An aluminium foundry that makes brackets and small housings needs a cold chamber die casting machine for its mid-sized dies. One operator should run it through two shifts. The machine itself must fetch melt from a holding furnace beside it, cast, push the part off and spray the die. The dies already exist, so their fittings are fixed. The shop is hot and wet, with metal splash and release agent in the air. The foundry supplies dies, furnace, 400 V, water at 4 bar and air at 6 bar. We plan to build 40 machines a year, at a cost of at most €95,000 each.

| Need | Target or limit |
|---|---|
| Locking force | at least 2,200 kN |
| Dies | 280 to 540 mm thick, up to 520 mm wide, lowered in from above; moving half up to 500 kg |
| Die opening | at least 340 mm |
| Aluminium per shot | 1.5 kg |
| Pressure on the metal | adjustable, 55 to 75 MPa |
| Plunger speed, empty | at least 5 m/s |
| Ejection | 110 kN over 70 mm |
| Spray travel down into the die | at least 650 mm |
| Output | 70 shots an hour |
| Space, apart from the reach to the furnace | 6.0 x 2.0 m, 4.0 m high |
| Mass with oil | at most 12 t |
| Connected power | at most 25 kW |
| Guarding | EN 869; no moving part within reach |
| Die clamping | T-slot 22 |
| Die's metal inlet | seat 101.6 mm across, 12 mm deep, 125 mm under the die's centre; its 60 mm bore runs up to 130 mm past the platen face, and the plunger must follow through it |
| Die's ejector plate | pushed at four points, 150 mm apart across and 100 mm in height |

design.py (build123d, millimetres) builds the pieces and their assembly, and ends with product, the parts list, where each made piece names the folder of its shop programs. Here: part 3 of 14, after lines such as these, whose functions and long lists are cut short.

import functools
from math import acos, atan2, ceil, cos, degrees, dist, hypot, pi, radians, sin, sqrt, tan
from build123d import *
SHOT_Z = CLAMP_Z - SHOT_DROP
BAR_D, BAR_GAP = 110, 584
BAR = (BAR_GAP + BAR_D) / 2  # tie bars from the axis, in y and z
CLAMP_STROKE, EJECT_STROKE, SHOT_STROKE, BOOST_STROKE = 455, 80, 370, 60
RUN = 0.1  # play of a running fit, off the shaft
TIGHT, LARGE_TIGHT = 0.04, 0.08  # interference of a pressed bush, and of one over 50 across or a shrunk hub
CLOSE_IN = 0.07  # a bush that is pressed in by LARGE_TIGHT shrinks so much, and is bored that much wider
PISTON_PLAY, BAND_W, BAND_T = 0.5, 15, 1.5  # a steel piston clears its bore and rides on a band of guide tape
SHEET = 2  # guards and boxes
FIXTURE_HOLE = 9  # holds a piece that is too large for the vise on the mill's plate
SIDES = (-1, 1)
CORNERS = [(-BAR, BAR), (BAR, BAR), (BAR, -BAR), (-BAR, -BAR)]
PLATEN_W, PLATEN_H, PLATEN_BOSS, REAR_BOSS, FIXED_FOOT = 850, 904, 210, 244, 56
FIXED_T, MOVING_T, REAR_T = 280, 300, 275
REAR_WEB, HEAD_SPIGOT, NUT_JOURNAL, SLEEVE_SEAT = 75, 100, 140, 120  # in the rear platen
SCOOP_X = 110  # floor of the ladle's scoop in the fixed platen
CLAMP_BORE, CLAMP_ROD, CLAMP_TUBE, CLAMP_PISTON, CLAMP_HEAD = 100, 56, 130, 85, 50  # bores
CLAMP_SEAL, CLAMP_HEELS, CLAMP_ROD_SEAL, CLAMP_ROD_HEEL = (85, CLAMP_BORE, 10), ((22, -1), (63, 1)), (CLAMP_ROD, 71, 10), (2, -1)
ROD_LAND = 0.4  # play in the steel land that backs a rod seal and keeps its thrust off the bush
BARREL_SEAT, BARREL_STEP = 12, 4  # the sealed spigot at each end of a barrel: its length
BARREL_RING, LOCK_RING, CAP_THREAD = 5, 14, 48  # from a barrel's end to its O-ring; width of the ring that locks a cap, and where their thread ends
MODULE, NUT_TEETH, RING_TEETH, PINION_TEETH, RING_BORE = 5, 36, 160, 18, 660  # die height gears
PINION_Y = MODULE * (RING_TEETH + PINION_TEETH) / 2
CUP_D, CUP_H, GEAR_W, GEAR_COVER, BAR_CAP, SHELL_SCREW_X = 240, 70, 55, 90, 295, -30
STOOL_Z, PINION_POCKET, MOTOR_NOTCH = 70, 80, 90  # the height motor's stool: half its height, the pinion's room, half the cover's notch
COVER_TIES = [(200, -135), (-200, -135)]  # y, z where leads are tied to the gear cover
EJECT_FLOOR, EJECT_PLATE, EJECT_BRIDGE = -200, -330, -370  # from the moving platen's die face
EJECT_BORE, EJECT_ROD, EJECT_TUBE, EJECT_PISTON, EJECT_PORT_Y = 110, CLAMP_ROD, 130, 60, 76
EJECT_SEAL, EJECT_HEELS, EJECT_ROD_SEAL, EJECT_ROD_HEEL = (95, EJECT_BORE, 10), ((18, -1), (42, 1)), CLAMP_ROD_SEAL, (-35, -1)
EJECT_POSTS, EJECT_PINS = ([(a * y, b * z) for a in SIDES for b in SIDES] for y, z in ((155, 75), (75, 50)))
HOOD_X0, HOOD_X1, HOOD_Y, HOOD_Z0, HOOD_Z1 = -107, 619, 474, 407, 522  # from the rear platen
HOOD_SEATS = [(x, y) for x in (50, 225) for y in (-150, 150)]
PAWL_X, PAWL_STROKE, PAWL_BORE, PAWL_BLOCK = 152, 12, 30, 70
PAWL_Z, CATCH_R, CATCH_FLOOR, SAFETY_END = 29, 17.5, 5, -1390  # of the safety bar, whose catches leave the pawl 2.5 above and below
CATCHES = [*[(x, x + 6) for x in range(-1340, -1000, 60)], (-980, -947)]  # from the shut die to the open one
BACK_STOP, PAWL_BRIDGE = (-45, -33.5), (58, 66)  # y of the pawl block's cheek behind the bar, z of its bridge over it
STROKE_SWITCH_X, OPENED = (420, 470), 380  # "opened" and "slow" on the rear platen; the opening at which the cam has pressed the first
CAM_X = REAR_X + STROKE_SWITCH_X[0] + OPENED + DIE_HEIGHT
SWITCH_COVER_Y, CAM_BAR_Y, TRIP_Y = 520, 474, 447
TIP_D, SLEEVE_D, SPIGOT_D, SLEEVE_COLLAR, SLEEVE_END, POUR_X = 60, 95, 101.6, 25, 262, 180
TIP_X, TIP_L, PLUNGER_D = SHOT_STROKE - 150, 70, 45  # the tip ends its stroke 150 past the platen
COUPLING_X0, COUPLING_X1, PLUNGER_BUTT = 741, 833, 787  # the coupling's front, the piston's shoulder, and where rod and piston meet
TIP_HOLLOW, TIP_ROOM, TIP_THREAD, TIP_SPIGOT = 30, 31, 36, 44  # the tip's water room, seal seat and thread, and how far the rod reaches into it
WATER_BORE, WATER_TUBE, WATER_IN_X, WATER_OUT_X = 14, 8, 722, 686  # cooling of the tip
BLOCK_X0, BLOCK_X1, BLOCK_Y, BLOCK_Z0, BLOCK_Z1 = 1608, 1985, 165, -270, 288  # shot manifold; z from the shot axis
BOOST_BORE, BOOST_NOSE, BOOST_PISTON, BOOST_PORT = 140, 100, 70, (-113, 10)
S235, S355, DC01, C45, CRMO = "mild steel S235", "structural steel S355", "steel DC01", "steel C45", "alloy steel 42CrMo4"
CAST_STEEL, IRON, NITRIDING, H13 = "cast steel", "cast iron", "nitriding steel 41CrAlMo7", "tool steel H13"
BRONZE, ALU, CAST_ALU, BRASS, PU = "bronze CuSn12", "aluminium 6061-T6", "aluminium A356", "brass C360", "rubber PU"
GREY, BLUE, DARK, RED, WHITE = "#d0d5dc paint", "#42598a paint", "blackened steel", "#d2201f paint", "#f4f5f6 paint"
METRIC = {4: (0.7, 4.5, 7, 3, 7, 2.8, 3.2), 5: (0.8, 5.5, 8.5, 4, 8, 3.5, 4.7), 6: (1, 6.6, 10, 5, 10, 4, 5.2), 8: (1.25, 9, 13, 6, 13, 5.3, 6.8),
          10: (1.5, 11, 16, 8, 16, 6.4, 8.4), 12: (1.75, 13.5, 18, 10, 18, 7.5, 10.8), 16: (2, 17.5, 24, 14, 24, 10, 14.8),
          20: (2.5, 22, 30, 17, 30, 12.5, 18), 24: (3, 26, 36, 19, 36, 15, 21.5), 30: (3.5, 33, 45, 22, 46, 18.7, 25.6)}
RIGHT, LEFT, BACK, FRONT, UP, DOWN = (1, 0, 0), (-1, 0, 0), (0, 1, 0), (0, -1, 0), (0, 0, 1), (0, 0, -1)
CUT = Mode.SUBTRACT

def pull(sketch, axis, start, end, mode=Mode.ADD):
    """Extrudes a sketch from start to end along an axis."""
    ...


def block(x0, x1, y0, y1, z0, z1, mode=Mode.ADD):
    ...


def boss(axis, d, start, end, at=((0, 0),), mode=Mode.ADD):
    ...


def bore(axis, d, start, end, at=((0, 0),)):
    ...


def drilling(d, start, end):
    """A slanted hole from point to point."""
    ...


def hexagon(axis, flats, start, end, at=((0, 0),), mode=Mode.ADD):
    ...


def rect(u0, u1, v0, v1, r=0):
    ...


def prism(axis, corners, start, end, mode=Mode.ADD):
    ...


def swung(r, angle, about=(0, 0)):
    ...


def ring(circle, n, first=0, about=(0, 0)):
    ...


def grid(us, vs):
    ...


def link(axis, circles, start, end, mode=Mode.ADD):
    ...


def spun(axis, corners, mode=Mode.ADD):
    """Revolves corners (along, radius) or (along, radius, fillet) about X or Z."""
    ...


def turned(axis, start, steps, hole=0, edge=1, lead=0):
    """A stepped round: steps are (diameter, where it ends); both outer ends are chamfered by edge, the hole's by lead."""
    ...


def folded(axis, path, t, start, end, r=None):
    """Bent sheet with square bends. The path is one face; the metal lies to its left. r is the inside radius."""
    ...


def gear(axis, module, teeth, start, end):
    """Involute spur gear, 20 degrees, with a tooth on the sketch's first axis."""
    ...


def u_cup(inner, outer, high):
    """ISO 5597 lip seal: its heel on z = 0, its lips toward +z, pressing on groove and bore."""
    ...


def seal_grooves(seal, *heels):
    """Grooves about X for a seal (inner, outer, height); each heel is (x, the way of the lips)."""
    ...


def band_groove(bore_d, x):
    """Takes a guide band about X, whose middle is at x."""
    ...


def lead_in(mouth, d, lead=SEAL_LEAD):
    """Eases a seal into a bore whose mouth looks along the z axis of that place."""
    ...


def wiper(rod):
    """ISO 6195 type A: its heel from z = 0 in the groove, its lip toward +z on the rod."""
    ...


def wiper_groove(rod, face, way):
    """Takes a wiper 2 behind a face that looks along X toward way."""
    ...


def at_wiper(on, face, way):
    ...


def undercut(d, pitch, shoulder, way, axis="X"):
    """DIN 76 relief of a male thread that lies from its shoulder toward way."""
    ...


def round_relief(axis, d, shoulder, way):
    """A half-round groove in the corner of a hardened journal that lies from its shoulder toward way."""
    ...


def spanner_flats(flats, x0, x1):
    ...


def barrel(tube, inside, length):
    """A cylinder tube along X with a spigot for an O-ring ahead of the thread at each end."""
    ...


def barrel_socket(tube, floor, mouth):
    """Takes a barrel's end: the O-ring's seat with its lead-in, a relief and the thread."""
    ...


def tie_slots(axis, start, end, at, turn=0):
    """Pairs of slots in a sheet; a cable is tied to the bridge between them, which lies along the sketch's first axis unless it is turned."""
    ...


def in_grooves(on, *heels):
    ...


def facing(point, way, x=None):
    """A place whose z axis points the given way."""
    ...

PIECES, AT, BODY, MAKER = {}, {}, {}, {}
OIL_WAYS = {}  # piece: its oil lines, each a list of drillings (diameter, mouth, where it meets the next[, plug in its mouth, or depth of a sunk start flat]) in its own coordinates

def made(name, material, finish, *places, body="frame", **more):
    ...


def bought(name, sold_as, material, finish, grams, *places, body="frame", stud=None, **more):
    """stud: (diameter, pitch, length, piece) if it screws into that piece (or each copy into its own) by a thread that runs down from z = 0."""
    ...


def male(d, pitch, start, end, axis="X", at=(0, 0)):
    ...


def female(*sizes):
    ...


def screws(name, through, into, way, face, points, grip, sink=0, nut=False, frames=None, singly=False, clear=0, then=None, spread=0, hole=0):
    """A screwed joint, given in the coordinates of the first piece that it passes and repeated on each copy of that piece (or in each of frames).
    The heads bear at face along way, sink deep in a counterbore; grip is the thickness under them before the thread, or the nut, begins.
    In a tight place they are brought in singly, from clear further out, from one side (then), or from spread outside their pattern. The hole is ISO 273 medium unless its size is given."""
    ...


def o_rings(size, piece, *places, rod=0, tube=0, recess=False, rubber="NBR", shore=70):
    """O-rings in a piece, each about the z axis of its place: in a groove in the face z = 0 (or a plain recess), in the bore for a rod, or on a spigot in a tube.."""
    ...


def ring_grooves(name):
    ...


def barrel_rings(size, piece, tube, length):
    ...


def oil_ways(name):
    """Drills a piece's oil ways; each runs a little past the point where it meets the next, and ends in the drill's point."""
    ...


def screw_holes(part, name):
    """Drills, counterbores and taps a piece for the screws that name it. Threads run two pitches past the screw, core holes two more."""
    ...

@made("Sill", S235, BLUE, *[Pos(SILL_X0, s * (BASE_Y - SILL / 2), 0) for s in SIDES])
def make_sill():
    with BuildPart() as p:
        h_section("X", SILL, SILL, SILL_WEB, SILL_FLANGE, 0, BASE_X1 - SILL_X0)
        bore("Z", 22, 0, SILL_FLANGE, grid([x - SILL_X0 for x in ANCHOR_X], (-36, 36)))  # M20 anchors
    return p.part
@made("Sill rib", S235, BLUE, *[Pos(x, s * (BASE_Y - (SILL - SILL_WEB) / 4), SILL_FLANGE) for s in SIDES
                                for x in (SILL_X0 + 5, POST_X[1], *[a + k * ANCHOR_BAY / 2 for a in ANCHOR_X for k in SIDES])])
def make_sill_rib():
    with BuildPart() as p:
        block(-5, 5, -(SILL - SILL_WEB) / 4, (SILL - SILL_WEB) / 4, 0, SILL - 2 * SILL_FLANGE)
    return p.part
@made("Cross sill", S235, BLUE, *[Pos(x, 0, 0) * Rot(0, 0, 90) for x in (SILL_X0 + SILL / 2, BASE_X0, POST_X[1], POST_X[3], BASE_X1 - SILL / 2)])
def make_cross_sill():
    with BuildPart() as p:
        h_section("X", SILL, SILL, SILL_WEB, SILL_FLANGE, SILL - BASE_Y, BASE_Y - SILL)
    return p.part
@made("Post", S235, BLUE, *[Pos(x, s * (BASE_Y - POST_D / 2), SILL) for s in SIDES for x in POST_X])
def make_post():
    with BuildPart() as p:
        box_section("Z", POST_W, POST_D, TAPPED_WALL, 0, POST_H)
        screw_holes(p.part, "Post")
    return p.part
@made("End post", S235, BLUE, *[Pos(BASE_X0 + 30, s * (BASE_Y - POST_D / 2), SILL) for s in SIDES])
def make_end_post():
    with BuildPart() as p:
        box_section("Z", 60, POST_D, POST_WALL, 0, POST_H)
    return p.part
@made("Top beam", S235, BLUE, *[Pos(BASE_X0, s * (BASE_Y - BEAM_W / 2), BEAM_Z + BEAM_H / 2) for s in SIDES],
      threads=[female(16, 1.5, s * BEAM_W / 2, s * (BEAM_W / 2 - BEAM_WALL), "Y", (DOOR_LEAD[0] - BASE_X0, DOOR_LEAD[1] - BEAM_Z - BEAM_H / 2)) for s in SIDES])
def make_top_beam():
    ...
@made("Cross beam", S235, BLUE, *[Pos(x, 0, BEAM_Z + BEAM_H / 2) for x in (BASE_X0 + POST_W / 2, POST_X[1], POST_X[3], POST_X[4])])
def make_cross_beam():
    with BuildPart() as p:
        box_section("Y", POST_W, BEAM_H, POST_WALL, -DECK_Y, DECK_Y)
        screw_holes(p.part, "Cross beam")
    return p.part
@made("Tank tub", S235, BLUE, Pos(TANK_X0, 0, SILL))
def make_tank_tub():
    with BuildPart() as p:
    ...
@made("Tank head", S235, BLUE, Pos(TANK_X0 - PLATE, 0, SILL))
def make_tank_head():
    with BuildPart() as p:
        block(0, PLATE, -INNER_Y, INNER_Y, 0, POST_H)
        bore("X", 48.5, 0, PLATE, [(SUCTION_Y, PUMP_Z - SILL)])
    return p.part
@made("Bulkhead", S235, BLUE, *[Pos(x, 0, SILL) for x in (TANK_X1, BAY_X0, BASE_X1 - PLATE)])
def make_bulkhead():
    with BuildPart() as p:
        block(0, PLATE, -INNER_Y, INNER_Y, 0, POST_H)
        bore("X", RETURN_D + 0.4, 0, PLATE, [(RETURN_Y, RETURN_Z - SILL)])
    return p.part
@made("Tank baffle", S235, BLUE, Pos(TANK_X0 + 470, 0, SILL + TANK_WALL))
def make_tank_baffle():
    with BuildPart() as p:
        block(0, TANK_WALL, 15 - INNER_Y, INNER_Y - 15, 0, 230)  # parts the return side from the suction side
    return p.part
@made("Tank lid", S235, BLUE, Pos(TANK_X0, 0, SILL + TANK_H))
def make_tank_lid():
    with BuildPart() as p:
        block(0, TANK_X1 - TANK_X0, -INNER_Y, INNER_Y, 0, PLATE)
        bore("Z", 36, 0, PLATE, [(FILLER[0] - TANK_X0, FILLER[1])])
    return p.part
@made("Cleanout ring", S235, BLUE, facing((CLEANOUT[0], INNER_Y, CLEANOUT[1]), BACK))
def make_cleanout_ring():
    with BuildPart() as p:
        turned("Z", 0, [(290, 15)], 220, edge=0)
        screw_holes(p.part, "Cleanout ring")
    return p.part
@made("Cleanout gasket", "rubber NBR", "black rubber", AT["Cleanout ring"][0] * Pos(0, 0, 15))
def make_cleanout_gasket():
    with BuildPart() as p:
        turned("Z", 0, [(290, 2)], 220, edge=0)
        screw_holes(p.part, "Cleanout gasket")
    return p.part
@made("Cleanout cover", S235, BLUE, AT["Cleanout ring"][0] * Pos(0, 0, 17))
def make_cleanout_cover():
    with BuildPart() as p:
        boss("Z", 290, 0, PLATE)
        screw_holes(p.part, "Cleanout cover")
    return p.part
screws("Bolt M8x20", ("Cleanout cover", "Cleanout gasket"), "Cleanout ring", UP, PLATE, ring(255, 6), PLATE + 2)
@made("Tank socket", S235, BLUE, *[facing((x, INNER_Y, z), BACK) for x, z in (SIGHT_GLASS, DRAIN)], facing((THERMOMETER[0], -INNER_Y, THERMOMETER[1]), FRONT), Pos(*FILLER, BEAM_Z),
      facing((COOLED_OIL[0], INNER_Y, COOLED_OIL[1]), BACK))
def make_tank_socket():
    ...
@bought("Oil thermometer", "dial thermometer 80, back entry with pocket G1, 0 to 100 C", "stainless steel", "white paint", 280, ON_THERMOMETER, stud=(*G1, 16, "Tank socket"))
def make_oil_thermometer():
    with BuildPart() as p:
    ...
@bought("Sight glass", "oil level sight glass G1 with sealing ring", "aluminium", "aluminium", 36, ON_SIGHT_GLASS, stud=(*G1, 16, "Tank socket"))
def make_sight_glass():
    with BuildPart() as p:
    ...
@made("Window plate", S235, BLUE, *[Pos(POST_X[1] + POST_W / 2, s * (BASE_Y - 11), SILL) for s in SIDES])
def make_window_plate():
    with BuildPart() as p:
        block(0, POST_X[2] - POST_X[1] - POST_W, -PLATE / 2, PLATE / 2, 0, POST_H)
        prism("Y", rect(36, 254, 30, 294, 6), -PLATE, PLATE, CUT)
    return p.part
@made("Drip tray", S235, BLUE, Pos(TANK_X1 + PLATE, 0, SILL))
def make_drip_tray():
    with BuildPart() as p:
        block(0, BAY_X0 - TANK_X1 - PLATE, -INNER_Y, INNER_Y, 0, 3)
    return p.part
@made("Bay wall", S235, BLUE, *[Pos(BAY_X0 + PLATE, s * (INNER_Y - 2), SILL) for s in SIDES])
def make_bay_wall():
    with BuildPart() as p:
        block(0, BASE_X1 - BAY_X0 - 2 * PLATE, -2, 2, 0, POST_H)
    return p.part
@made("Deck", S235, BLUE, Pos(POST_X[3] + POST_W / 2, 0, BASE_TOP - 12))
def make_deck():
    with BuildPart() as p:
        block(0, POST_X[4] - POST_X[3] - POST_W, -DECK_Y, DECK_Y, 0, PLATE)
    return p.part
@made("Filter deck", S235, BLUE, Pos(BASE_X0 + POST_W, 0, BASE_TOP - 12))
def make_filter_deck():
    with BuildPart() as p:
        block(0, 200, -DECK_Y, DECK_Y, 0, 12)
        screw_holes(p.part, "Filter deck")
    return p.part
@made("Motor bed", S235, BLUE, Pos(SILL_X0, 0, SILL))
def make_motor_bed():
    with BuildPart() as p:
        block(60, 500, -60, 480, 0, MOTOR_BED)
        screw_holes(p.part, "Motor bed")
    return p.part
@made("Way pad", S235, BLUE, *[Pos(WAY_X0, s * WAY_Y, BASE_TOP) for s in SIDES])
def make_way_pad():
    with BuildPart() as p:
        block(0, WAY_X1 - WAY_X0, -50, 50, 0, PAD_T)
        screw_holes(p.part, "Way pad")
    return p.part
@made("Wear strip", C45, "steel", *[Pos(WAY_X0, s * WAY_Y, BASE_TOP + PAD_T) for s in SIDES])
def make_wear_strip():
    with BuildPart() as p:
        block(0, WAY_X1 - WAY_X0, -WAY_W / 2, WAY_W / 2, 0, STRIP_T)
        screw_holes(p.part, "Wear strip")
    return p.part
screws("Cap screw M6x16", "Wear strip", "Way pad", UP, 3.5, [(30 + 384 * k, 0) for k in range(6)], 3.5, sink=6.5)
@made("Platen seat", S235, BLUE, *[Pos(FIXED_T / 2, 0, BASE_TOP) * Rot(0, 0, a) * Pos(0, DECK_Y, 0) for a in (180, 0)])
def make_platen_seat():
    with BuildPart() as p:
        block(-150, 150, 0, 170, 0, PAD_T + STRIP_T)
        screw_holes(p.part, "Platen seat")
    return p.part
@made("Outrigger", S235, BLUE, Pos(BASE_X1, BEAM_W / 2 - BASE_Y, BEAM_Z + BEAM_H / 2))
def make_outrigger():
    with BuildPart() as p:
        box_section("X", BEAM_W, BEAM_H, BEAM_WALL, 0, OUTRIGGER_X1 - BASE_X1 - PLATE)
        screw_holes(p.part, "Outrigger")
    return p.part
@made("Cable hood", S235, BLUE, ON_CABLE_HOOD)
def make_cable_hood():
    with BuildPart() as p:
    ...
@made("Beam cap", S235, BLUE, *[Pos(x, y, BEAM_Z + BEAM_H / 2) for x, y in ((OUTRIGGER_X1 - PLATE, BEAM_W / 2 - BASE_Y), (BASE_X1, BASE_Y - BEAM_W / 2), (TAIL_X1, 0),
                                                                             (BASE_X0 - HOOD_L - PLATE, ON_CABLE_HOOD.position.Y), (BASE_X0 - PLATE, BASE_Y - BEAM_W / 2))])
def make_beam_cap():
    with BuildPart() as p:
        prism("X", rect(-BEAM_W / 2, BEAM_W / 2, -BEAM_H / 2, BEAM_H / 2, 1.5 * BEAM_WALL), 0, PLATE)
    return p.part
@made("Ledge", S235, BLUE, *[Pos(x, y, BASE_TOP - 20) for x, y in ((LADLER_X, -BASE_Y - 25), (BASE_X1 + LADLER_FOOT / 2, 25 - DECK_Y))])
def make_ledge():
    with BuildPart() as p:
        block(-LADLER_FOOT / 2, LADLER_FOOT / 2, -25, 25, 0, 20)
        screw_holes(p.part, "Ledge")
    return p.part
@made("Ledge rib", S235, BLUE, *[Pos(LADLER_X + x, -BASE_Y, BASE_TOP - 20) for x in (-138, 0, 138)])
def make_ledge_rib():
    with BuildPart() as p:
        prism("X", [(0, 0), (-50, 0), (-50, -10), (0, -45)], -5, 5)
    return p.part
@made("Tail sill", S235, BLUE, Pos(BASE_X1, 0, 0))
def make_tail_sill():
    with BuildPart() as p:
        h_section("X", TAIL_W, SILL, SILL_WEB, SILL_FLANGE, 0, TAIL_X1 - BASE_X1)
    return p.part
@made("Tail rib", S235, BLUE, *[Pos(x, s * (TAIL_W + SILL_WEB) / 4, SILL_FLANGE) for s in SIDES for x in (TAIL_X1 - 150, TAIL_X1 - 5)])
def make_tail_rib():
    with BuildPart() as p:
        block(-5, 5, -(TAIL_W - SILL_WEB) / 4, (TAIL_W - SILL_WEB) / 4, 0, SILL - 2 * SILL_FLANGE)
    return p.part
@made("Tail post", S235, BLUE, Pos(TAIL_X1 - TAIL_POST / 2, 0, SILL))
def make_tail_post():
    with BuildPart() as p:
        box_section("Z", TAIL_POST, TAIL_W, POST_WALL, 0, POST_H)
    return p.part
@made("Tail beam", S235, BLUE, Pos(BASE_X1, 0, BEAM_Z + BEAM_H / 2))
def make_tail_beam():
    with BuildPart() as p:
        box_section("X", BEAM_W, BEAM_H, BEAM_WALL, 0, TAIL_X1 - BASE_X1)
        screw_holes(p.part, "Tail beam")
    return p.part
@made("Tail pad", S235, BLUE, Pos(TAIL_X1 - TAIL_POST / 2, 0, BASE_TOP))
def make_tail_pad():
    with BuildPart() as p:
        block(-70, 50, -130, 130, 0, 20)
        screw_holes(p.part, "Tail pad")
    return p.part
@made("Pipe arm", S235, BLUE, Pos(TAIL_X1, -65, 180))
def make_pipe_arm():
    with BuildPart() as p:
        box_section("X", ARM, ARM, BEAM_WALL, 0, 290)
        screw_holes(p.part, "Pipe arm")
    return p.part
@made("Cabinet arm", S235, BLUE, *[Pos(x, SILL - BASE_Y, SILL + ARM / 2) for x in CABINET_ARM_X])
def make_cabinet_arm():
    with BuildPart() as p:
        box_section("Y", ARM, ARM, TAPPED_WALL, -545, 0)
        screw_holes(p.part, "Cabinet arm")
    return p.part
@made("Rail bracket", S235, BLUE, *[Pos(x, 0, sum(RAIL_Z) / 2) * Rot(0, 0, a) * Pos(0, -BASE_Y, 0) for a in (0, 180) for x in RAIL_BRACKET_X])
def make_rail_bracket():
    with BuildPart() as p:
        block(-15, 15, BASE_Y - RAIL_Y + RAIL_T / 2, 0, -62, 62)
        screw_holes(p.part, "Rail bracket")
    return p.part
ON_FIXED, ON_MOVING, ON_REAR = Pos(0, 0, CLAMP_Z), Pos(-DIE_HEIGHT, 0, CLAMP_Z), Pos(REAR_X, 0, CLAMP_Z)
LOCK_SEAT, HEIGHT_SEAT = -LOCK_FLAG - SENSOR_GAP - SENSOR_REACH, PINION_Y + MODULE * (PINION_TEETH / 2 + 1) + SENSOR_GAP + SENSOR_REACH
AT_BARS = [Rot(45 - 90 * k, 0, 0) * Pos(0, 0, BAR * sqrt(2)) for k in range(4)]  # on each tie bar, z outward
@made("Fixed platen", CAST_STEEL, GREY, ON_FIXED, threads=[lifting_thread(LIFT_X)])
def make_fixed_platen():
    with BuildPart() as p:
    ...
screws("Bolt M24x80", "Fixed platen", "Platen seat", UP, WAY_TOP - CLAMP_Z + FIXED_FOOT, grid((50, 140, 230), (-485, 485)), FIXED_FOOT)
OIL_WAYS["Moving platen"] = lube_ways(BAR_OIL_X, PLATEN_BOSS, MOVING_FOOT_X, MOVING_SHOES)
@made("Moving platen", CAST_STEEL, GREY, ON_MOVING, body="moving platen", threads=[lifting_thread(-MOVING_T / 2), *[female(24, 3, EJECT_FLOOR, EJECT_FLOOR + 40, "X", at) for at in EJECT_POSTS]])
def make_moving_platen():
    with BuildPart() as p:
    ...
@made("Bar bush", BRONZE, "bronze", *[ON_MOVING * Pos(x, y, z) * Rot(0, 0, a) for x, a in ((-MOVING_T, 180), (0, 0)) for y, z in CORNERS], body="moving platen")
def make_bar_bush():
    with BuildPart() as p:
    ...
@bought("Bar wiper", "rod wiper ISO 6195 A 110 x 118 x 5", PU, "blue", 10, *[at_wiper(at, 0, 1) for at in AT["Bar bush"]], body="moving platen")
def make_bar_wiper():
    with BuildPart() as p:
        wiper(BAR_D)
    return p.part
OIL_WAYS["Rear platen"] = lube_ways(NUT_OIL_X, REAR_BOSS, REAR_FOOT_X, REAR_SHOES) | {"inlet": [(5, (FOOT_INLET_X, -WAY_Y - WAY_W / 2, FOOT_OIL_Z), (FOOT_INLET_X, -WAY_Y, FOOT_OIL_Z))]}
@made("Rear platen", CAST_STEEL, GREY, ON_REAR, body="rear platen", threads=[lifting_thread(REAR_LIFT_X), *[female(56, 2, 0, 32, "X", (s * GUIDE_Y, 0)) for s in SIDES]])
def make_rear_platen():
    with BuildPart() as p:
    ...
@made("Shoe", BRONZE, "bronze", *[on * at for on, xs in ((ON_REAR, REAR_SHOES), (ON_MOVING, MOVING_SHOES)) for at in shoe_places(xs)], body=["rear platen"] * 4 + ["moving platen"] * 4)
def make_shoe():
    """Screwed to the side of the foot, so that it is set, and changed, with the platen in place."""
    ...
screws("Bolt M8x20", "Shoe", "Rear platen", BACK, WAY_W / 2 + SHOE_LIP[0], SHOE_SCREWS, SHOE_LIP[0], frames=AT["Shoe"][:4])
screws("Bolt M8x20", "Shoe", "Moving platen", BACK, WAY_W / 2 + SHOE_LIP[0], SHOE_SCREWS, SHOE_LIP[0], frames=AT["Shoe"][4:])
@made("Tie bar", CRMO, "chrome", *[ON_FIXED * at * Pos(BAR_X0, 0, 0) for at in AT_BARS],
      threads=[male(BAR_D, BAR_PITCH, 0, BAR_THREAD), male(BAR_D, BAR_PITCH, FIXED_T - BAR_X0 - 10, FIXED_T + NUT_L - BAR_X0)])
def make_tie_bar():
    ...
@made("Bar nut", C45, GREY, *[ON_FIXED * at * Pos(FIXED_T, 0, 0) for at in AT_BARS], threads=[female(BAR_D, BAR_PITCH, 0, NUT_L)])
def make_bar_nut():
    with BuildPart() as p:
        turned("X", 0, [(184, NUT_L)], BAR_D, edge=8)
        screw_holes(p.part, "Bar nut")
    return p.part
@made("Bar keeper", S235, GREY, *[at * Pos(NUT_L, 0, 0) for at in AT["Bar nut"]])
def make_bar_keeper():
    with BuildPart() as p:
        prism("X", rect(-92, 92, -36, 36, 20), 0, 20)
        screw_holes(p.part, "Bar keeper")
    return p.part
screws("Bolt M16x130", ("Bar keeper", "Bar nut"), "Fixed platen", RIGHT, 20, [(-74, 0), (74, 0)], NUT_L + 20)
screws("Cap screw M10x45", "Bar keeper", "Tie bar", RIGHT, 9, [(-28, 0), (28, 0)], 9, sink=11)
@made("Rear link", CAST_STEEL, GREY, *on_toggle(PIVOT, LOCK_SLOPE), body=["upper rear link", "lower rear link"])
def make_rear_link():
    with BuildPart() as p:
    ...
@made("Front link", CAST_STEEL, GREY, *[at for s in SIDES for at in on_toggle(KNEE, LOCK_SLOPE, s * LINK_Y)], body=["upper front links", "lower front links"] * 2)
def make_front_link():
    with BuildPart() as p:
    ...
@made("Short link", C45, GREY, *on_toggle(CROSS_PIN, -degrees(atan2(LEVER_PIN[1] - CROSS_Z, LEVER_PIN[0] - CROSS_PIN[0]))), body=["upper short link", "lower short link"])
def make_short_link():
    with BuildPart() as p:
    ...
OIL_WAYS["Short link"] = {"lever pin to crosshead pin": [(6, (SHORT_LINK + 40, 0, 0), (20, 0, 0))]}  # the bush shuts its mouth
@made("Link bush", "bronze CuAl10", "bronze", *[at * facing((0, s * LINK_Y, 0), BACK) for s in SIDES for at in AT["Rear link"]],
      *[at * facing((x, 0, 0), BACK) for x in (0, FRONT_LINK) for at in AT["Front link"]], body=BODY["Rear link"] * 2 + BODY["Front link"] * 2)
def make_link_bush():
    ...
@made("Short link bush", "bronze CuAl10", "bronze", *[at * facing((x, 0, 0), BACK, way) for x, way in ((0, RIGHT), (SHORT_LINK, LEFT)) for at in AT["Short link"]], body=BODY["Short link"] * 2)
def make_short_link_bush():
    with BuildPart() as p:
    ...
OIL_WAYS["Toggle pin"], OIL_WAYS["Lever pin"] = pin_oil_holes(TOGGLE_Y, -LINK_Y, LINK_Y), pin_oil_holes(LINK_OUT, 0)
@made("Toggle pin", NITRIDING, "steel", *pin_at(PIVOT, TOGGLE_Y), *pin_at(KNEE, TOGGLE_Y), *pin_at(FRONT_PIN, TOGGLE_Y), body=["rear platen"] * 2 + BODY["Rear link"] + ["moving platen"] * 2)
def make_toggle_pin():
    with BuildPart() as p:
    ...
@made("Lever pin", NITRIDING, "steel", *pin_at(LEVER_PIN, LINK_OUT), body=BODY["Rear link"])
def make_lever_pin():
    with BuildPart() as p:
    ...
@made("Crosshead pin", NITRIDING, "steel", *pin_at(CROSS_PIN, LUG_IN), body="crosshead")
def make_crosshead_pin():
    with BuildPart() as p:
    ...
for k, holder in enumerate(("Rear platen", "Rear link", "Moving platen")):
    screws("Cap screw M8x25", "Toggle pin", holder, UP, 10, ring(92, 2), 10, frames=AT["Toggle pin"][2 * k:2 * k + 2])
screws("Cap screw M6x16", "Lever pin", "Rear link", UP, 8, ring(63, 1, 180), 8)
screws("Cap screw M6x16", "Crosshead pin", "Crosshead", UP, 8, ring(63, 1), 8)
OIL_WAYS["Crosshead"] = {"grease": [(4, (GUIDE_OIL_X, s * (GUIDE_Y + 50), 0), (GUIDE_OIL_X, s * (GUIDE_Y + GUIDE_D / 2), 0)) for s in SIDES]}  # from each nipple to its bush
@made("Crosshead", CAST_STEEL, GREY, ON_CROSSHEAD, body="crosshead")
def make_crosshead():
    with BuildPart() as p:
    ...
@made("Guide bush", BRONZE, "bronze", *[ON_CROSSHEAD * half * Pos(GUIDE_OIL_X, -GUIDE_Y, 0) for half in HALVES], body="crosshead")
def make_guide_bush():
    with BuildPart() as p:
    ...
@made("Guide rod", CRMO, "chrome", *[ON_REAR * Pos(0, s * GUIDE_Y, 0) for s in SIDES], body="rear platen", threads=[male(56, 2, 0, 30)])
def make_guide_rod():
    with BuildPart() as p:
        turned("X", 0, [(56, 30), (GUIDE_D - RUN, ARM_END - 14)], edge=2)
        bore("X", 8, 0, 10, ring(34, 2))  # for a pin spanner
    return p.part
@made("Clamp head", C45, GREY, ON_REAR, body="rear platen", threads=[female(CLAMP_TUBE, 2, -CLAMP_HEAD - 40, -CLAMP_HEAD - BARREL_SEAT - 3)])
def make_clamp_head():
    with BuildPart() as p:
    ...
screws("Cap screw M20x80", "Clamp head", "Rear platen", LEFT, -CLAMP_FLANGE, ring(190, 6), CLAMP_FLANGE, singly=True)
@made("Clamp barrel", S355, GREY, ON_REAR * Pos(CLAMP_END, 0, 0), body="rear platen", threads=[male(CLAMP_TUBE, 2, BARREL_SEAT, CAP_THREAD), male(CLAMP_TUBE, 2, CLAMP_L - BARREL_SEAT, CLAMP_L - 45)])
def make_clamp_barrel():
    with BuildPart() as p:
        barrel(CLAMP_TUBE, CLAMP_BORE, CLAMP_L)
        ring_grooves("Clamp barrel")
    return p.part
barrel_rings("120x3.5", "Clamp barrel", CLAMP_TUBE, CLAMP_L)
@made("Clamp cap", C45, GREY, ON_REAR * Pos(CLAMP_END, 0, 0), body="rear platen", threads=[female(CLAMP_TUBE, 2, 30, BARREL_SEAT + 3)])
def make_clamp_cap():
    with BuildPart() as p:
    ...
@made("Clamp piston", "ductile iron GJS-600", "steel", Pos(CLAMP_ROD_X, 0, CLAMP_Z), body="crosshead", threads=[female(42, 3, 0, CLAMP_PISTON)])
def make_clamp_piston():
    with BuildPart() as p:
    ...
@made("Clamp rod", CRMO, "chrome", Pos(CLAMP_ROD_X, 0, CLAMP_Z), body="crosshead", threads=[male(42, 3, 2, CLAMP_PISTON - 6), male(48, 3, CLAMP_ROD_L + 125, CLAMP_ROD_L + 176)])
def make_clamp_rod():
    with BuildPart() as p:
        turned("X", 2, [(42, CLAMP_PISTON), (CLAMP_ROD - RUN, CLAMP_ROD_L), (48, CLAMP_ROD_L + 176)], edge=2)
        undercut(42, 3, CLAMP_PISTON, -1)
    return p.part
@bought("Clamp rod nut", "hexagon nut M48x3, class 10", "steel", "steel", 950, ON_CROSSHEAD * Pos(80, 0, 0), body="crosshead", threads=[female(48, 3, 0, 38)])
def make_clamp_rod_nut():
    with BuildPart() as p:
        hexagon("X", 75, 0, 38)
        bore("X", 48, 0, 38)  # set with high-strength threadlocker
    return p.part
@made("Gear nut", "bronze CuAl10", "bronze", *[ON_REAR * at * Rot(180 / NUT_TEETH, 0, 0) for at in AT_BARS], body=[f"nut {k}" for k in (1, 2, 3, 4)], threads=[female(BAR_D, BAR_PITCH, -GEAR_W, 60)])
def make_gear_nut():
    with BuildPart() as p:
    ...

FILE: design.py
@made("Nut cup", C45, GREY, *[ON_REAR * at for at in AT_BARS], body="rear platen")
def make_nut_cup():
    with BuildPart() as p:
        turned("X", -CUP_H, [(CUP_D, 0)], BAR_D + 4)
        bore("X", 196, -GEAR_W - 0.2, 0)
        block(-GEAR_W - 0.2, 0, -CUP_D / 2, CUP_D / 2, -CUP_D / 2, -65, CUT)  # window for the ring gear
        screw_holes(p.part, "Nut cup")
    return p.part


screws("Cap screw M10x90", "Nut cup", "Rear platen", LEFT, -CUP_H, [swung(109, a) for a in range(-10, 200, 40)], CUP_H)


@made("Ring gear", C45, "steel", ON_REAR, body="ring gear")
def make_ring_gear():
    with BuildPart() as p:
        gear("X", MODULE, RING_TEETH, -40.2, -0.2)
        bore("X", RING_BORE, -41, 0)
    return p.part


@bought("Ring roller", "flanged cam follower 60, stud M20", "steel", "steel", 1100, *[ON_REAR * facing((0, y, z), LEFT) for y, z in ring(RING_BORE - 60 - RUN, 4, 45)], body="rear platen", stud=(20, 2.5, 30, "Rear platen"))
def make_ring_roller():
    with BuildPart() as p:
        turned("Z", -30, [(20, 0), (60, 40.4), (80, 47)])
        hexagon("Z", 12, 39, 47, mode=CUT)
    return p.part


@made("Motor stool", S235, GREY, ON_REAR * Pos(0, PLATEN_W / 2, 0), body="rear platen")
def make_motor_stool():
    with BuildPart() as p:
        back = HEIGHT_SEAT - PLATEN_W / 2
        prism("Z", [(2, 0), (100, 0), (100, 25), (25, 25, 12), (25, back), (-85, back), (-85, -60), (-65, -60), (-65, PINION_POCKET, 5), (2, PINION_POCKET, 5)], -STOOL_Z, STOOL_Z)
        bore("X", 110, -85, -65, [(PINION_Y - PLATEN_W / 2, 0)])
        screw_holes(p.part, "Motor stool")
    return p.part


screws("Cap screw M12x50", "Motor stool", "Rear platen", BACK, 25, grid((50, 82), (-55, 55)), 25)
ON_HEIGHT_MOTOR = ON_REAR * facing((-85, PINION_Y, 0), LEFT)
HEIGHT_MOTOR = "helical gear motor with brake, 0.75 kW, 20 rpm, 330 N m, 400 V, flange 160, shaft 35"


def motor_body(axis, d, start, end, at=(0, 0)):
    """Finned frame and fan cowl of an induction motor; the cowl is at the end."""
    cowl = end - (end - start) * 0.35
    with BuildSketch() as fins:
        with Locations(at):
            Circle(0.44 * d)
            with PolarLocations(0.45 * d, 24):
                Rectangle(0.08 * d, 0.025 * d)
    pull(fins.sketch, axis, start, cowl)
    boss(axis, d, cowl, end - 0.05 * d, [at])
    boss(axis, 0.9 * d, end - 0.05 * d, end, [at])
    bore(axis, 0.09 * d, end - 3, end, ring(0.62 * d, 14, 0, at) + ring(0.34 * d, 8, 0, at))


@bought("Height motor", HEIGHT_MOTOR, "cast iron", BLUE, 29000, ON_HEIGHT_MOTOR, body="rear platen")
def make_height_motor():
    with BuildPart() as p:
        turned("Z", -3.5, [(110 - RUN, 0), (160, 12), (100, 50), (170, 170)], edge=2)
        motor_body("Z", 156, 170, 430)
        block(60, 120, -45, 45, 190, 280)
        bore("Z", 35 + RUN, -4, 60)
        screw_holes(p.part, "Height motor")
    return p.part


screws("Cap screw M8x25", "Height motor", "Motor stool", UP, 12, ring(130, 4, 45), 12, singly=True)


@bought("Height motor shaft", HEIGHT_MOTOR, "steel", "steel", 1000, ON_HEIGHT_MOTOR, body="pinion")
def make_height_motor_shaft():
    with BuildPart() as p:
        turned("Z", -82, [(35, 60)])
        block(-5, 5, 12, 20.5, -78, -25)  # key 10 x 8
    return p.part


@made("Pinion", C45, "steel", ON_REAR * Pos(0, PINION_Y, 0) * Rot(-90, 0, 0), body="pinion", threads=[female(6, 1, 31, 20, "Y", (-54, 0))])
def make_pinion():
    with BuildPart() as p:
        gear("X", MODULE, PINION_TEETH, -44, -2)
        boss("X", 62, -63, -44)
        bore("X", 35, -63, 0)
        block(-63, 0, 0, 20.8, -5, 5, CUT)
        bore("Y", 6, 0, 31, [(-54, 0)])
    return p.part


COVER_FLANGE = BAR - sqrt((CUP_D / 2 + SHEET) ** 2 - (PLATEN_W / 2 - 3 * SHEET - BAR) ** 2) - SHEET  # half its length, between two corner shells

@made("Gear cover", DC01, GREY, ON_REAR * Pos(-GEAR_COVER, 0, 0), body="rear platen")
def make_gear_cover():
    with BuildPart() as p:
        a = PLATEN_W / 2
        block(-SHEET, 0, 3 * SHEET - a, a - 3 * SHEET, 3 * SHEET - a, a - 3 * SHEET)
        folded("Y", [(GEAR_COVER, a), (-SHEET, a), (-SHEET, -a), (GEAR_COVER, -a)], SHEET, -COVER_FLANGE, COVER_FLANGE)
        folded("Z", [(-SHEET, 0), (-SHEET, -a), (GEAR_COVER, -a)], SHEET, -COVER_FLANGE, COVER_FLANGE)
        with BuildPart(mode=Mode.PRIVATE) as far:  # half of the far flange, whose lip shuts the pinion's pocket
            folded("Z", [(GEAR_COVER, a), (-SHEET, a), (-SHEET, 0)], SHEET, MOTOR_NOTCH, COVER_FLANGE)
            folded("X", [(a - SHEET, MOTOR_NOTCH), (a - SHEET, STOOL_Z + 1), (a + STOOL_Z, STOOL_Z + 1)], SHEET, 20, GEAR_COVER)
        add([far.part, far.part.mirror(Plane.XY)])
        boss("X", CUP_D + 2 * SHEET, -SHEET, 0, CORNERS)
        bore("X", BAR_D + 8, -SHEET, 0, CORNERS)
        bore("X", 240, -SHEET, 0)
        block(-SHEET, 0, 355, PLATEN_W, -MOTOR_NOTCH, MOTOR_NOTCH, CUT)
        tie_slots("X", -SHEET, 0, COVER_TIES)
    return p.part


@made("Cover shell", DC01, GREY, *[ON_REAR * at for at in AT_BARS], body="rear platen")
def make_cover_shell():
    with BuildPart() as p:
        turned("X", -GEAR_COVER, [(CUP_D + 2 * SHEET, 0)], CUP_D, edge=0)
        prism("X", [(0, 0), swung(250, 190), (0, -400), swung(250, -10)], -GEAR_COVER, 0, CUT)
        for angle in (45, 135):
            drilling(METRIC[6][1], (SHELL_SCREW_X, 0, 0), (SHELL_SCREW_X, *swung(CUP_D, angle)))
        screw_holes(p.part, "Cover shell")
    return p.part


screws("Button screw M6x12", "Cover shell", "Nut cup", UP, CUP_D / 2 + SHEET, [(SHELL_SCREW_X, 0)], SHEET, frames=[at * Rot(a, 0, 0) for at, a in zip(AT["Cover shell"], (45, -45, 45, -45))])


@made("Bar cap", S235, GREY, *[ON_REAR * Pos(-GEAR_COVER - SHEET, y, z) for y, z in CORNERS], body="rear platen")
def make_bar_cap():
    with BuildPart() as p:
        turned("X", -BAR_CAP, [(127, 0)], 123, edge=0)
    return p.part


@made("Bar cap end", DC01, GREY, *[at * facing((-BAR_CAP, 0, 0), LEFT) for at in AT["Bar cap"]], body="rear platen")
def make_bar_cap_end():
    with BuildPart() as p:
        spun("Z", [(0, 63.5), (24, 63.5, 18), (24, 0), (22, 0), (22, 61.5, 16), (0, 61.5)])
    return p.part


@made("Thread sleeve", S235, GREY, *[ON_REAR * Pos(REAR_T - 15, y, z) for y, z in CORNERS], body="rear platen")
def make_thread_sleeve():
    with BuildPart() as p:
        turned("X", 0, [(SLEEVE_SEAT + LARGE_TIGHT, 16), (121, 385)], 113, edge=0.5)
    return p.part


# ---- Ejector
@made("Ejector post", C45, "chrome", *[ON_MOVING * Pos(EJECT_FLOOR, y, z) for y, z in EJECT_POSTS], body="moving platen", threads=[male(24, 3, 6, 34)])
def make_ejector_post():
    with BuildPart() as p:
        turned("X", EJECT_BRIDGE - EJECT_FLOOR, [(36 - RUN, 0), (24, 34)], edge=2)
        undercut(24, 3, 0, 1)
        spanner_flats(32, EJECT_BRIDGE - EJECT_FLOOR + 10, EJECT_BRIDGE - EJECT_FLOOR + 28)
        screw_holes(p.part, "Ejector post")
    return p.part


@made("Ejector plate", C45, GREY, ON_MOVING * Pos(EJECT_PLATE, 0, 0), body="ejector", threads=[female(36, 3, 0, 40), *[female(16, 2, 0, 40, "X", at) for at in EJECT_PINS]])
def make_ejector_plate():
    with BuildPart() as p:
        prism("X", rect(-195, 195, -115, 115, 20), 0, 40)
        bore("X", 44, 0, 40, EJECT_POSTS)
        bore("X", 16, 0, 40, EJECT_PINS)
        bore("X", 36, 0, 40)
        bore("X", FIXTURE_HOLE, 0, 40, grid((-120, 120), (-35, 35)))
        screw_holes(p.part, "Ejector plate")
    return p.part


@made("Ejector bush", BRONZE, "bronze", *[ON_MOVING * Pos(EJECT_PLATE, y, z) for y, z in EJECT_POSTS], body="ejector")
def make_ejector_bush():
    with BuildPart() as p:
        turned("X", 0, [(44 + TIGHT, 40)], 36, lead=0.5)
    return p.part


@made("Ejector pin", CRMO, "steel", *[ON_MOVING * Pos(EJECT_PLATE + 40, y, z) for y, z in EJECT_PINS], body="ejector", threads=[male(16, 2, -28, -4)])
def make_ejector_pin():
    with BuildPart() as p:
        turned("X", -28, [(16, 0), (24, -EJECT_PLATE - 40)], edge=1.5)
        undercut(16, 2, 0, -1)
        spanner_flats(21, 8, 24)
    return p.part


@made("Ejector bridge", C45, GREY, ON_MOVING * Pos(EJECT_BRIDGE, 0, 0), body="moving platen", threads=[female(EJECT_TUBE, 2, -80, -53 - BARREL_SEAT)])
def make_ejector_bridge():
    with BuildPart() as p:
        prism("X", rect(-185, 185, -110, 110, 20), -50, 0)
        boss("X", 160, -80, -50)
        barrel_socket(EJECT_TUBE, -50, -80)
        bore("X", EJECT_ROD + ROD_LAND, -50, 0)
        bore("X", 70, -30, 0)
        seal_grooves(EJECT_ROD_SEAL, EJECT_ROD_HEEL)
        oil_ways("Ejector bridge")
        screw_holes(p.part, "Ejector bridge")
    return p.part


@bought("Rod seal", "U-cup rod seal 56 x 71 x 10, 400 bar", PU, "blue", 14, *in_grooves(ON_REAR, CLAMP_ROD_HEEL), *in_grooves(AT["Ejector bridge"][0], EJECT_ROD_HEEL),
        body=["rear platen", "moving platen"])
def make_rod_seal():
    with BuildPart() as p:
        u_cup(*CLAMP_ROD_SEAL)
    return p.part


screws("Cap screw M20x80", "Ejector bridge", "Ejector post", LEFT, -50, EJECT_POSTS, 50)


@made("Ejector rod bush", BRONZE, "bronze", ON_MOVING * Pos(EJECT_BRIDGE, 0, 0), ON_REAR * Pos(60, 0, 0), body=["moving platen", "rear platen"])
def make_ejector_rod_bush():
    """The clamp's rod, which the crosshead guides, runs in a second one."""
    with BuildPart() as p:
        turned("X", -30, [(70 + LARGE_TIGHT, 0)], EJECT_ROD + CLOSE_IN)
        wiper_groove(EJECT_ROD, 0, 1)
    return p.part


@bought("Rod wiper", "rod wiper ISO 6195 A 56 x 64 x 5", PU, "blue", 5, *[at_wiper(at, 0, 1) for at in reversed(AT["Ejector rod bush"])],
        body=["rear platen", "moving platen"])
def make_rod_wiper():
    with BuildPart() as p:
        wiper(CLAMP_ROD)
    return p.part


EJECT_L = EJECT_PISTON + EJECT_STROKE
ON_EJECTOR = ON_MOVING * Pos(EJECT_BRIDGE - 50 - EJECT_L, 0, 0)  # the barrel's closed end


@made("Ejector barrel", S355, GREY, ON_EJECTOR, body="moving platen", threads=[male(EJECT_TUBE, 2, BARREL_SEAT, CAP_THREAD), male(EJECT_TUBE, 2, EJECT_L - BARREL_SEAT, EJECT_L - 35)])
def make_ejector_barrel():
    with BuildPart() as p:
        barrel(EJECT_TUBE, EJECT_BORE, EJECT_L)
        ring_grooves("Ejector barrel")
    return p.part


barrel_rings("120x3.5", "Ejector barrel", EJECT_TUBE, EJECT_L)


@made("Ejector cap", C45, GREY, ON_EJECTOR, body="moving platen", threads=[female(EJECT_TUBE, 2, 30, BARREL_SEAT + 3)])
def make_ejector_cap():
    with BuildPart() as p:
        turned("X", -70, [(90, -35), (156, 30)], edge=4)
        barrel_socket(EJECT_TUBE, 0, 30)
        block(-35, 2, EJECT_PORT_Y, 80, -30, 30, CUT)  # flat seat of the fitting
        oil_ways("Ejector cap")
        screw_holes(p.part, "Ejector cap")
    return p.part


@made("Lock ring", C45, GREY, *[AT[cap][0] * Pos(30, 0, 0) for cap in ("Clamp cap", "Ejector cap")], body=["rear platen", "moving platen"], threads=[female(EJECT_TUBE, 2, 0, LOCK_RING)])
def make_lock_ring():
    """A cap is screwed home, turned back by less than a turn until its ports point the right way, and jammed with this ring, which pushes it the way that the oil does."""
    with BuildPart() as p:
        turned("X", 0, [(EJECT_TUBE + 20, LOCK_RING)], EJECT_TUBE)
        for s in SIDES:
            for axis in "YZ":
                bore(axis, 6, s * (EJECT_TUBE / 2 + 5), s * (EJECT_TUBE / 2 + 10), [(LOCK_RING / 2, 0)])  # for a pin spanner
    return p.part


EJECT_ROD_L = EJECT_L + 50 + EJECT_PLATE - EJECT_BRIDGE


@made("Ejector piston", CRMO, "chrome", ON_EJECTOR, body="ejector", threads=[male(36, 3, EJECT_ROD_L + 6, EJECT_ROD_L + 38)])
def make_ejector_piston():
    with BuildPart() as p:
        turned("X", 0, [(EJECT_BORE - PISTON_PLAY, EJECT_PISTON), (EJECT_ROD - RUN, EJECT_ROD_L), (36, EJECT_ROD_L + 38)], edge=2)
        seal_grooves(EJECT_SEAL, *EJECT_HEELS)
        band_groove(EJECT_BORE, EJECT_PISTON / 2)
        undercut(36, 3, EJECT_ROD_L, 1)
        spanner_flats(50, EJECT_ROD_L - 26, EJECT_ROD_L - 8)
    return p.part


@made("Trip arm", S235, GREY, ON_MOVING * Pos(EJECT_PLATE, -195, 0), body="ejector")
def make_trip_arm():
    with BuildPart() as p:
        folded("Z", [(36, 0), (-95, 0), (-95, 175 - TRIP_Y)], 6, -20, 20, 8)
        bore("X", 16.1, -95, -89, [(195 - TRIP_Y, 0)])
        screw_holes(p.part, "Trip arm")
    return p.part


screws("Cap screw M6x16", "Trip arm", "Ejector plate", FRONT, -6, [(20, -10), (20, 10)], 6)


@made("Trip rod", S235, "chrome", ON_MOVING * Pos(EJECT_PLATE - 95, -TRIP_Y, 0), body="ejector")
def make_trip_rod():
    with BuildPart() as p:
        turned("X", 0, [(16, 300)])
    return p.part


EJECT_SWITCH_X, DOG_LEAD = (-278, -222), 10  # the switches for "out" and "back"; each dog has its switch fully pressed in the last 3 of the stroke
TRIP_DOG_X = (EJECT_SWITCH_X[0] - EJECT_STROKE - DOG_LEAD, EJECT_SWITCH_X[1] + DOG_LEAD)


@made("Trip dog", C45, DARK, *[ON_MOVING * Pos(x, -TRIP_Y, 0) for x in TRIP_DOG_X], body="ejector", threads=[female(6, 1, -20, -7, "Y")])
def make_trip_dog():
    with BuildPart() as p:
        turned("X", -22, [(40, 22)], 16.1, edge=9)
        bore("Y", 6, -20, 0)
    return p.part


# ---- Safety bar, stroke switches and their covers
@made("Safety bar", CRMO, WHITE, ON_MOVING * Pos(0, -250, PLATEN_H / 2), body="moving platen")
def make_safety_bar():
    with BuildPart() as p:
        prism("Y", [(-100, 0), (-MOVING_T, 0), (-MOVING_T, 4), (SAFETY_END, 4), (SAFETY_END, 54), (-100, 54)], -15, 15)
        for catch in CATCHES:
            link("Y", [(x, PAWL_Z, CATCH_R) for x in catch], CATCH_FLOOR, 15, CUT)
        screw_holes(p.part, "Safety bar")
    return p.part


screws("Cap screw M16x55", "Safety bar", "Moving platen", UP, 30, [(-260, 0), (-200, 0), (-140, 0)], 30, sink=24)


ON_PAWL = ON_REAR * Pos(PAWL_X, -232, PLATEN_H / 2)
PAWL_CYLINDER = "short-stroke air cylinder 32 x 12, single acting, spring extends, rod M8"


@made("Pawl block", C45, GREY, ON_PAWL, body="rear platen")
def make_pawl_block():
    with BuildPart() as p:
        block(-48, 48, BACK_STOP[0], PAWL_BLOCK, 0, PAWL_BRIDGE[1])
        prism("X", rect(BACK_STOP[1], 0, -10, PAWL_BRIDGE[0], 5), -48, 48, CUT)  # the bar runs through here, and cannot bend away from the pawl
        bore("Y", PAWL_BORE, BACK_STOP[0], PAWL_BLOCK, [(0, PAWL_Z)])
        screw_holes(p.part, "Pawl block")
    return p.part


screws("Cap screw M16x55", "Pawl block", "Rear platen", UP, 32, grid((-32, 32), (16, 46)), 32, sink=PAWL_BRIDGE[1] - 32)


@made("Pawl", CRMO, DARK, ON_PAWL * facing((0, 0, PAWL_Z), BACK), body="pawl")
def make_pawl():
    """Springs into the safety bar's next catch, and holds the 94 kN with which the toggle starts to close; air draws it back, only behind shut doors."""
    with BuildPart() as p:
        turned("Z", 0, [(PAWL_BORE - RUN, 60)])
        screw_holes(p.part, "Pawl")
    return p.part


@bought("Pawl cylinder", PAWL_CYLINDER, "aluminium", "aluminium", 200, ON_PAWL * facing((0, PAWL_BLOCK, PAWL_Z), BACK), body="rear platen")
def make_pawl_cylinder():
    with BuildPart() as p:
        prism("Z", rect(-24, 24, -24, 24, 5), 0, 50)
        bore("Z", 12 + RUN, 0, 44)
        screw_holes(p.part, "Pawl cylinder")
    return p.part


@bought("Pawl cylinder rod", PAWL_CYLINDER, "steel", "chrome", 55, AT["Pawl"][0] * Pos(0, 0, 60), body="pawl", stud=(8, 1.25, 12, "Pawl"))
def make_pawl_cylinder_rod():
    with BuildPart() as p:
        turned("Z", -12, [(8, 0), (12, 54)])
    return p.part


screws("Cap screw M5x50", "Pawl cylinder", "Pawl block", UP, 42, [(s * 16.25, s * 16.25) for s in SIDES], 42, sink=8)


@made("Hood", DC01, GREY, ON_REAR * Pos(0, 0, HOOD_Z1), body="rear platen")
def make_hood():
    with BuildPart() as p:
        folded("X", [(HOOD_Y, HOOD_Z0 - HOOD_Z1), (HOOD_Y, 0), (-HOOD_Y, 0), (-HOOD_Y, HOOD_Z0 - HOOD_Z1)], SHEET, HOOD_X0, HOOD_X1)
        screw_holes(p.part, "Hood")
    return p.part


screws("Button screw M6x12", "Hood", "Rear platen", UP, 0, HOOD_SEATS, SHEET)

@made("Name plate", "aluminium 5052-H32", "aluminium", ON_REAR * Pos(HOOD_X0, -HOOD_Y, HOOD_Z0), body="rear platen")
def make_name_plate():
    with BuildPart() as p:
        prism("Y", rect(4, 575, 4, 108, 3), -1.5, 0)
        screw_holes(p.part, "Name plate")
    return p.part


screws("Tapping screw 4.2x9.5", "Name plate", "Hood", FRONT, -1.5, [(14, 56), (565, 56)], 1.5)


@made("Cam bar", S235, WHITE, ON_MOVING * Pos(0, -CAM_BAR_Y, BAR), body="moving platen")
def make_cam_bar():
    with BuildPart() as p:
        prism("Y", [(-150, -20), (-150, 20), (-960, 20), (-960, -12), (CAM_X - 16, -12), (CAM_X, -20)], -20, 0)
        screw_holes(p.part, "Cam bar")
    return p.part


screws("Cap screw M8x25", "Cam bar", "Moving platen", FRONT, -11, [(-245, 0), (-175, 0)], 11, sink=9)


@made("Switch cover", DC01, GREY, ON_REAR * Pos(0, -SWITCH_COVER_Y, BAR), body="rear platen")
def make_switch_cover():
    with BuildPart() as p:
        folded("X", [(44, 43), (0, 43), (0, -94), (44, -94)], SHEET, 82, 625)
        for x0, x1, z in ((185, 230, 8), (275, 290, 8), (325, 345, 8), (420, 545, 8), (570, 590, 8), (280, 350, -40)):
            link("Y", [(x0, z, 4), (x1, z, 4)], 0, SHEET, CUT)  # slots for further switches
        for x in STROKE_SWITCH_X:
            link("Y", [(x - 17, -50, 3.4), (x + 17, -50, 3.4)], 0, SHEET, CUT)  # each switch is set along its slot
        screw_holes(p.part, "Switch cover")
    return p.part


screws("Button screw M6x12", "Switch cover", "Rear platen", FRONT, 0, [(130, -60), (220, -60)], SHEET)


@bought("Stroke switch", "compact limit switch, roller plunger, 1 NC 1 NO, 240 V 3 A", "zinc", "black paint", 120, *[AT["Switch cover"][0] * Pos(x, SHEET, -20) for x in STROKE_SWITCH_X], body="rear platen")
def make_stroke_switch():
    with BuildPart() as p:
        block(-18, 18, 0, 40, -66, -22)
        boss("Z", 10, -22, -8, [(0, 32)])  # the plunger, pressed in by 3
        boss("Y", 12, 29, 35, [(0, -6)])
        screw_holes(p.part, "Stroke switch")
    return p.part


screws("Button screw M6x12", "Switch cover", "Stroke switch", FRONT, -SHEET, [(-10, -30), (10, -30)], SHEET, frames=AT["Stroke switch"])


# ======== Injection end
ON_SHOT = Pos(0, 0, SHOT_Z)
ON_BLOCK = ON_SHOT * Pos(BLOCK_X0, 0, 0)
BLOCK_L = BLOCK_X1 - BLOCK_X0
BOOST_STEP, NOSE_BAND_X = BLOCK_L - 20 - BOOST_PISTON - BOOST_STROKE, -164


@made("Shot sleeve", H13, DARK, ON_SHOT, threads=[male(SLEEVE_D - RUN, 2, SCOOP_X - 4, SCOOP_X + 22)])
def make_shot_sleeve():
    with BuildPart() as p:
        turned("X", -12, [(SPIGOT_D, SLEEVE_COLLAR), (SLEEVE_D - RUN, SCOOP_X + 22), (90, SLEEVE_END)], TIP_D)  # the spigot, 101.6 x 12, centres the die
        round_relief("X", SLEEVE_D - RUN, SLEEVE_COLLAR, 1)
        round_relief("X", 90, SCOOP_X + 22, 1)
        link("Z", [(POUR_X - 6, 0, 22), (POUR_X + 18, 0, 22)], 0, SLEEVE_D, CUT)  # pour hole
    return p.part


@made("Sleeve ring", C45, DARK, ON_SHOT * Pos(SCOOP_X, 0, 0), threads=[female(SLEEVE_D - RUN, 2, 0, 20)])
def make_sleeve_ring():
    with BuildPart() as p:
        turned("X", 0, [(128, 20)], SLEEVE_D - RUN)
        bore("X", 8, 10, 20, ring(112, 4, 45))
    return p.part


@made("Plunger tip", "beryllium copper", "copper", ON_SHOT * Pos(TIP_X, 0, 0), body="plunger", threads=[female(TIP_THREAD, 2, TIP_L, TIP_L - 28)])
def make_plunger_tip():
    with BuildPart() as p:
        turned("X", 0, [(TIP_D - 0.08, TIP_L - 20), (54, TIP_L)])
        bore("X", TIP_HOLLOW, 15, TIP_L)  # water room
        lead_in(facing((TIP_L - TIP_SPIGOT, 0, 0), RIGHT), TIP_HOLLOW, (1.5, (TIP_ROOM - TIP_HOLLOW) / 2))
        bore("X", TIP_ROOM, TIP_L - TIP_SPIGOT, TIP_L)  # seat of the O-ring
        lead_in(facing((TIP_L - 32, 0, 0), RIGHT), TIP_ROOM, (1.5, 0.5))
        bore("X", TIP_THREAD + 0.5, TIP_L - 32, TIP_L - 28)  # relief
        bore("X", TIP_THREAD, TIP_L - 28, TIP_L)
        spanner_flats(50, TIP_L - 18, TIP_L)
    return p.part


PLUNGER_L, PLUNGER_THREAD = PLUNGER_BUTT - TIP_X - TIP_L, PLUNGER_BUTT - COUPLING_X0 + 2


@made("Plunger rod", CRMO, DARK, ON_SHOT * Pos(TIP_X + TIP_L, 0, 0), body="plunger", threads=[male(TIP_THREAD, 2, -30, -4), male(42, 3, PLUNGER_L - PLUNGER_THREAD, PLUNGER_L)])
def make_plunger_rod():
    with BuildPart() as p:
        turned("X", -TIP_SPIGOT, [(TIP_ROOM - RUN, -30), (TIP_THREAD, 0), (54, 25), (PLUNGER_D, PLUNGER_L - PLUNGER_THREAD - 6), (42, PLUNGER_L)], edge=1.5)
        undercut(TIP_THREAD, 2, 0, -1)
        undercut(42, 3, PLUNGER_L - PLUNGER_THREAD - 6, 1)
        ring_grooves("Plunger rod")
        spanner_flats(41, WATER_OUT - 14, WATER_IN + 14)
        oil_ways("Plunger rod")
        screw_holes(p.part, "Plunger rod")
    return p.part


# Water runs up the tube to the tip and comes back round it.
WATER_IN, WATER_OUT = (x - TIP_X - TIP_L for x in (WATER_IN_X, WATER_OUT_X))
OIL_WAYS["Plunger rod"] = {"water": [(WATER_BORE, (-TIP_SPIGOT, 0, 0), (WATER_OUT, 0, 0)), (WATER_TUBE + RUN, (-TIP_SPIGOT, 0, 0), (WATER_IN, 0, 0))]}
o_rings("26x3", "Plunger rod", facing((6.5 - TIP_SPIGOT, 0, 0), LEFT), tube=TIP_ROOM, rubber="FKM")  # keeps the water from the thread, and so from the sleeve
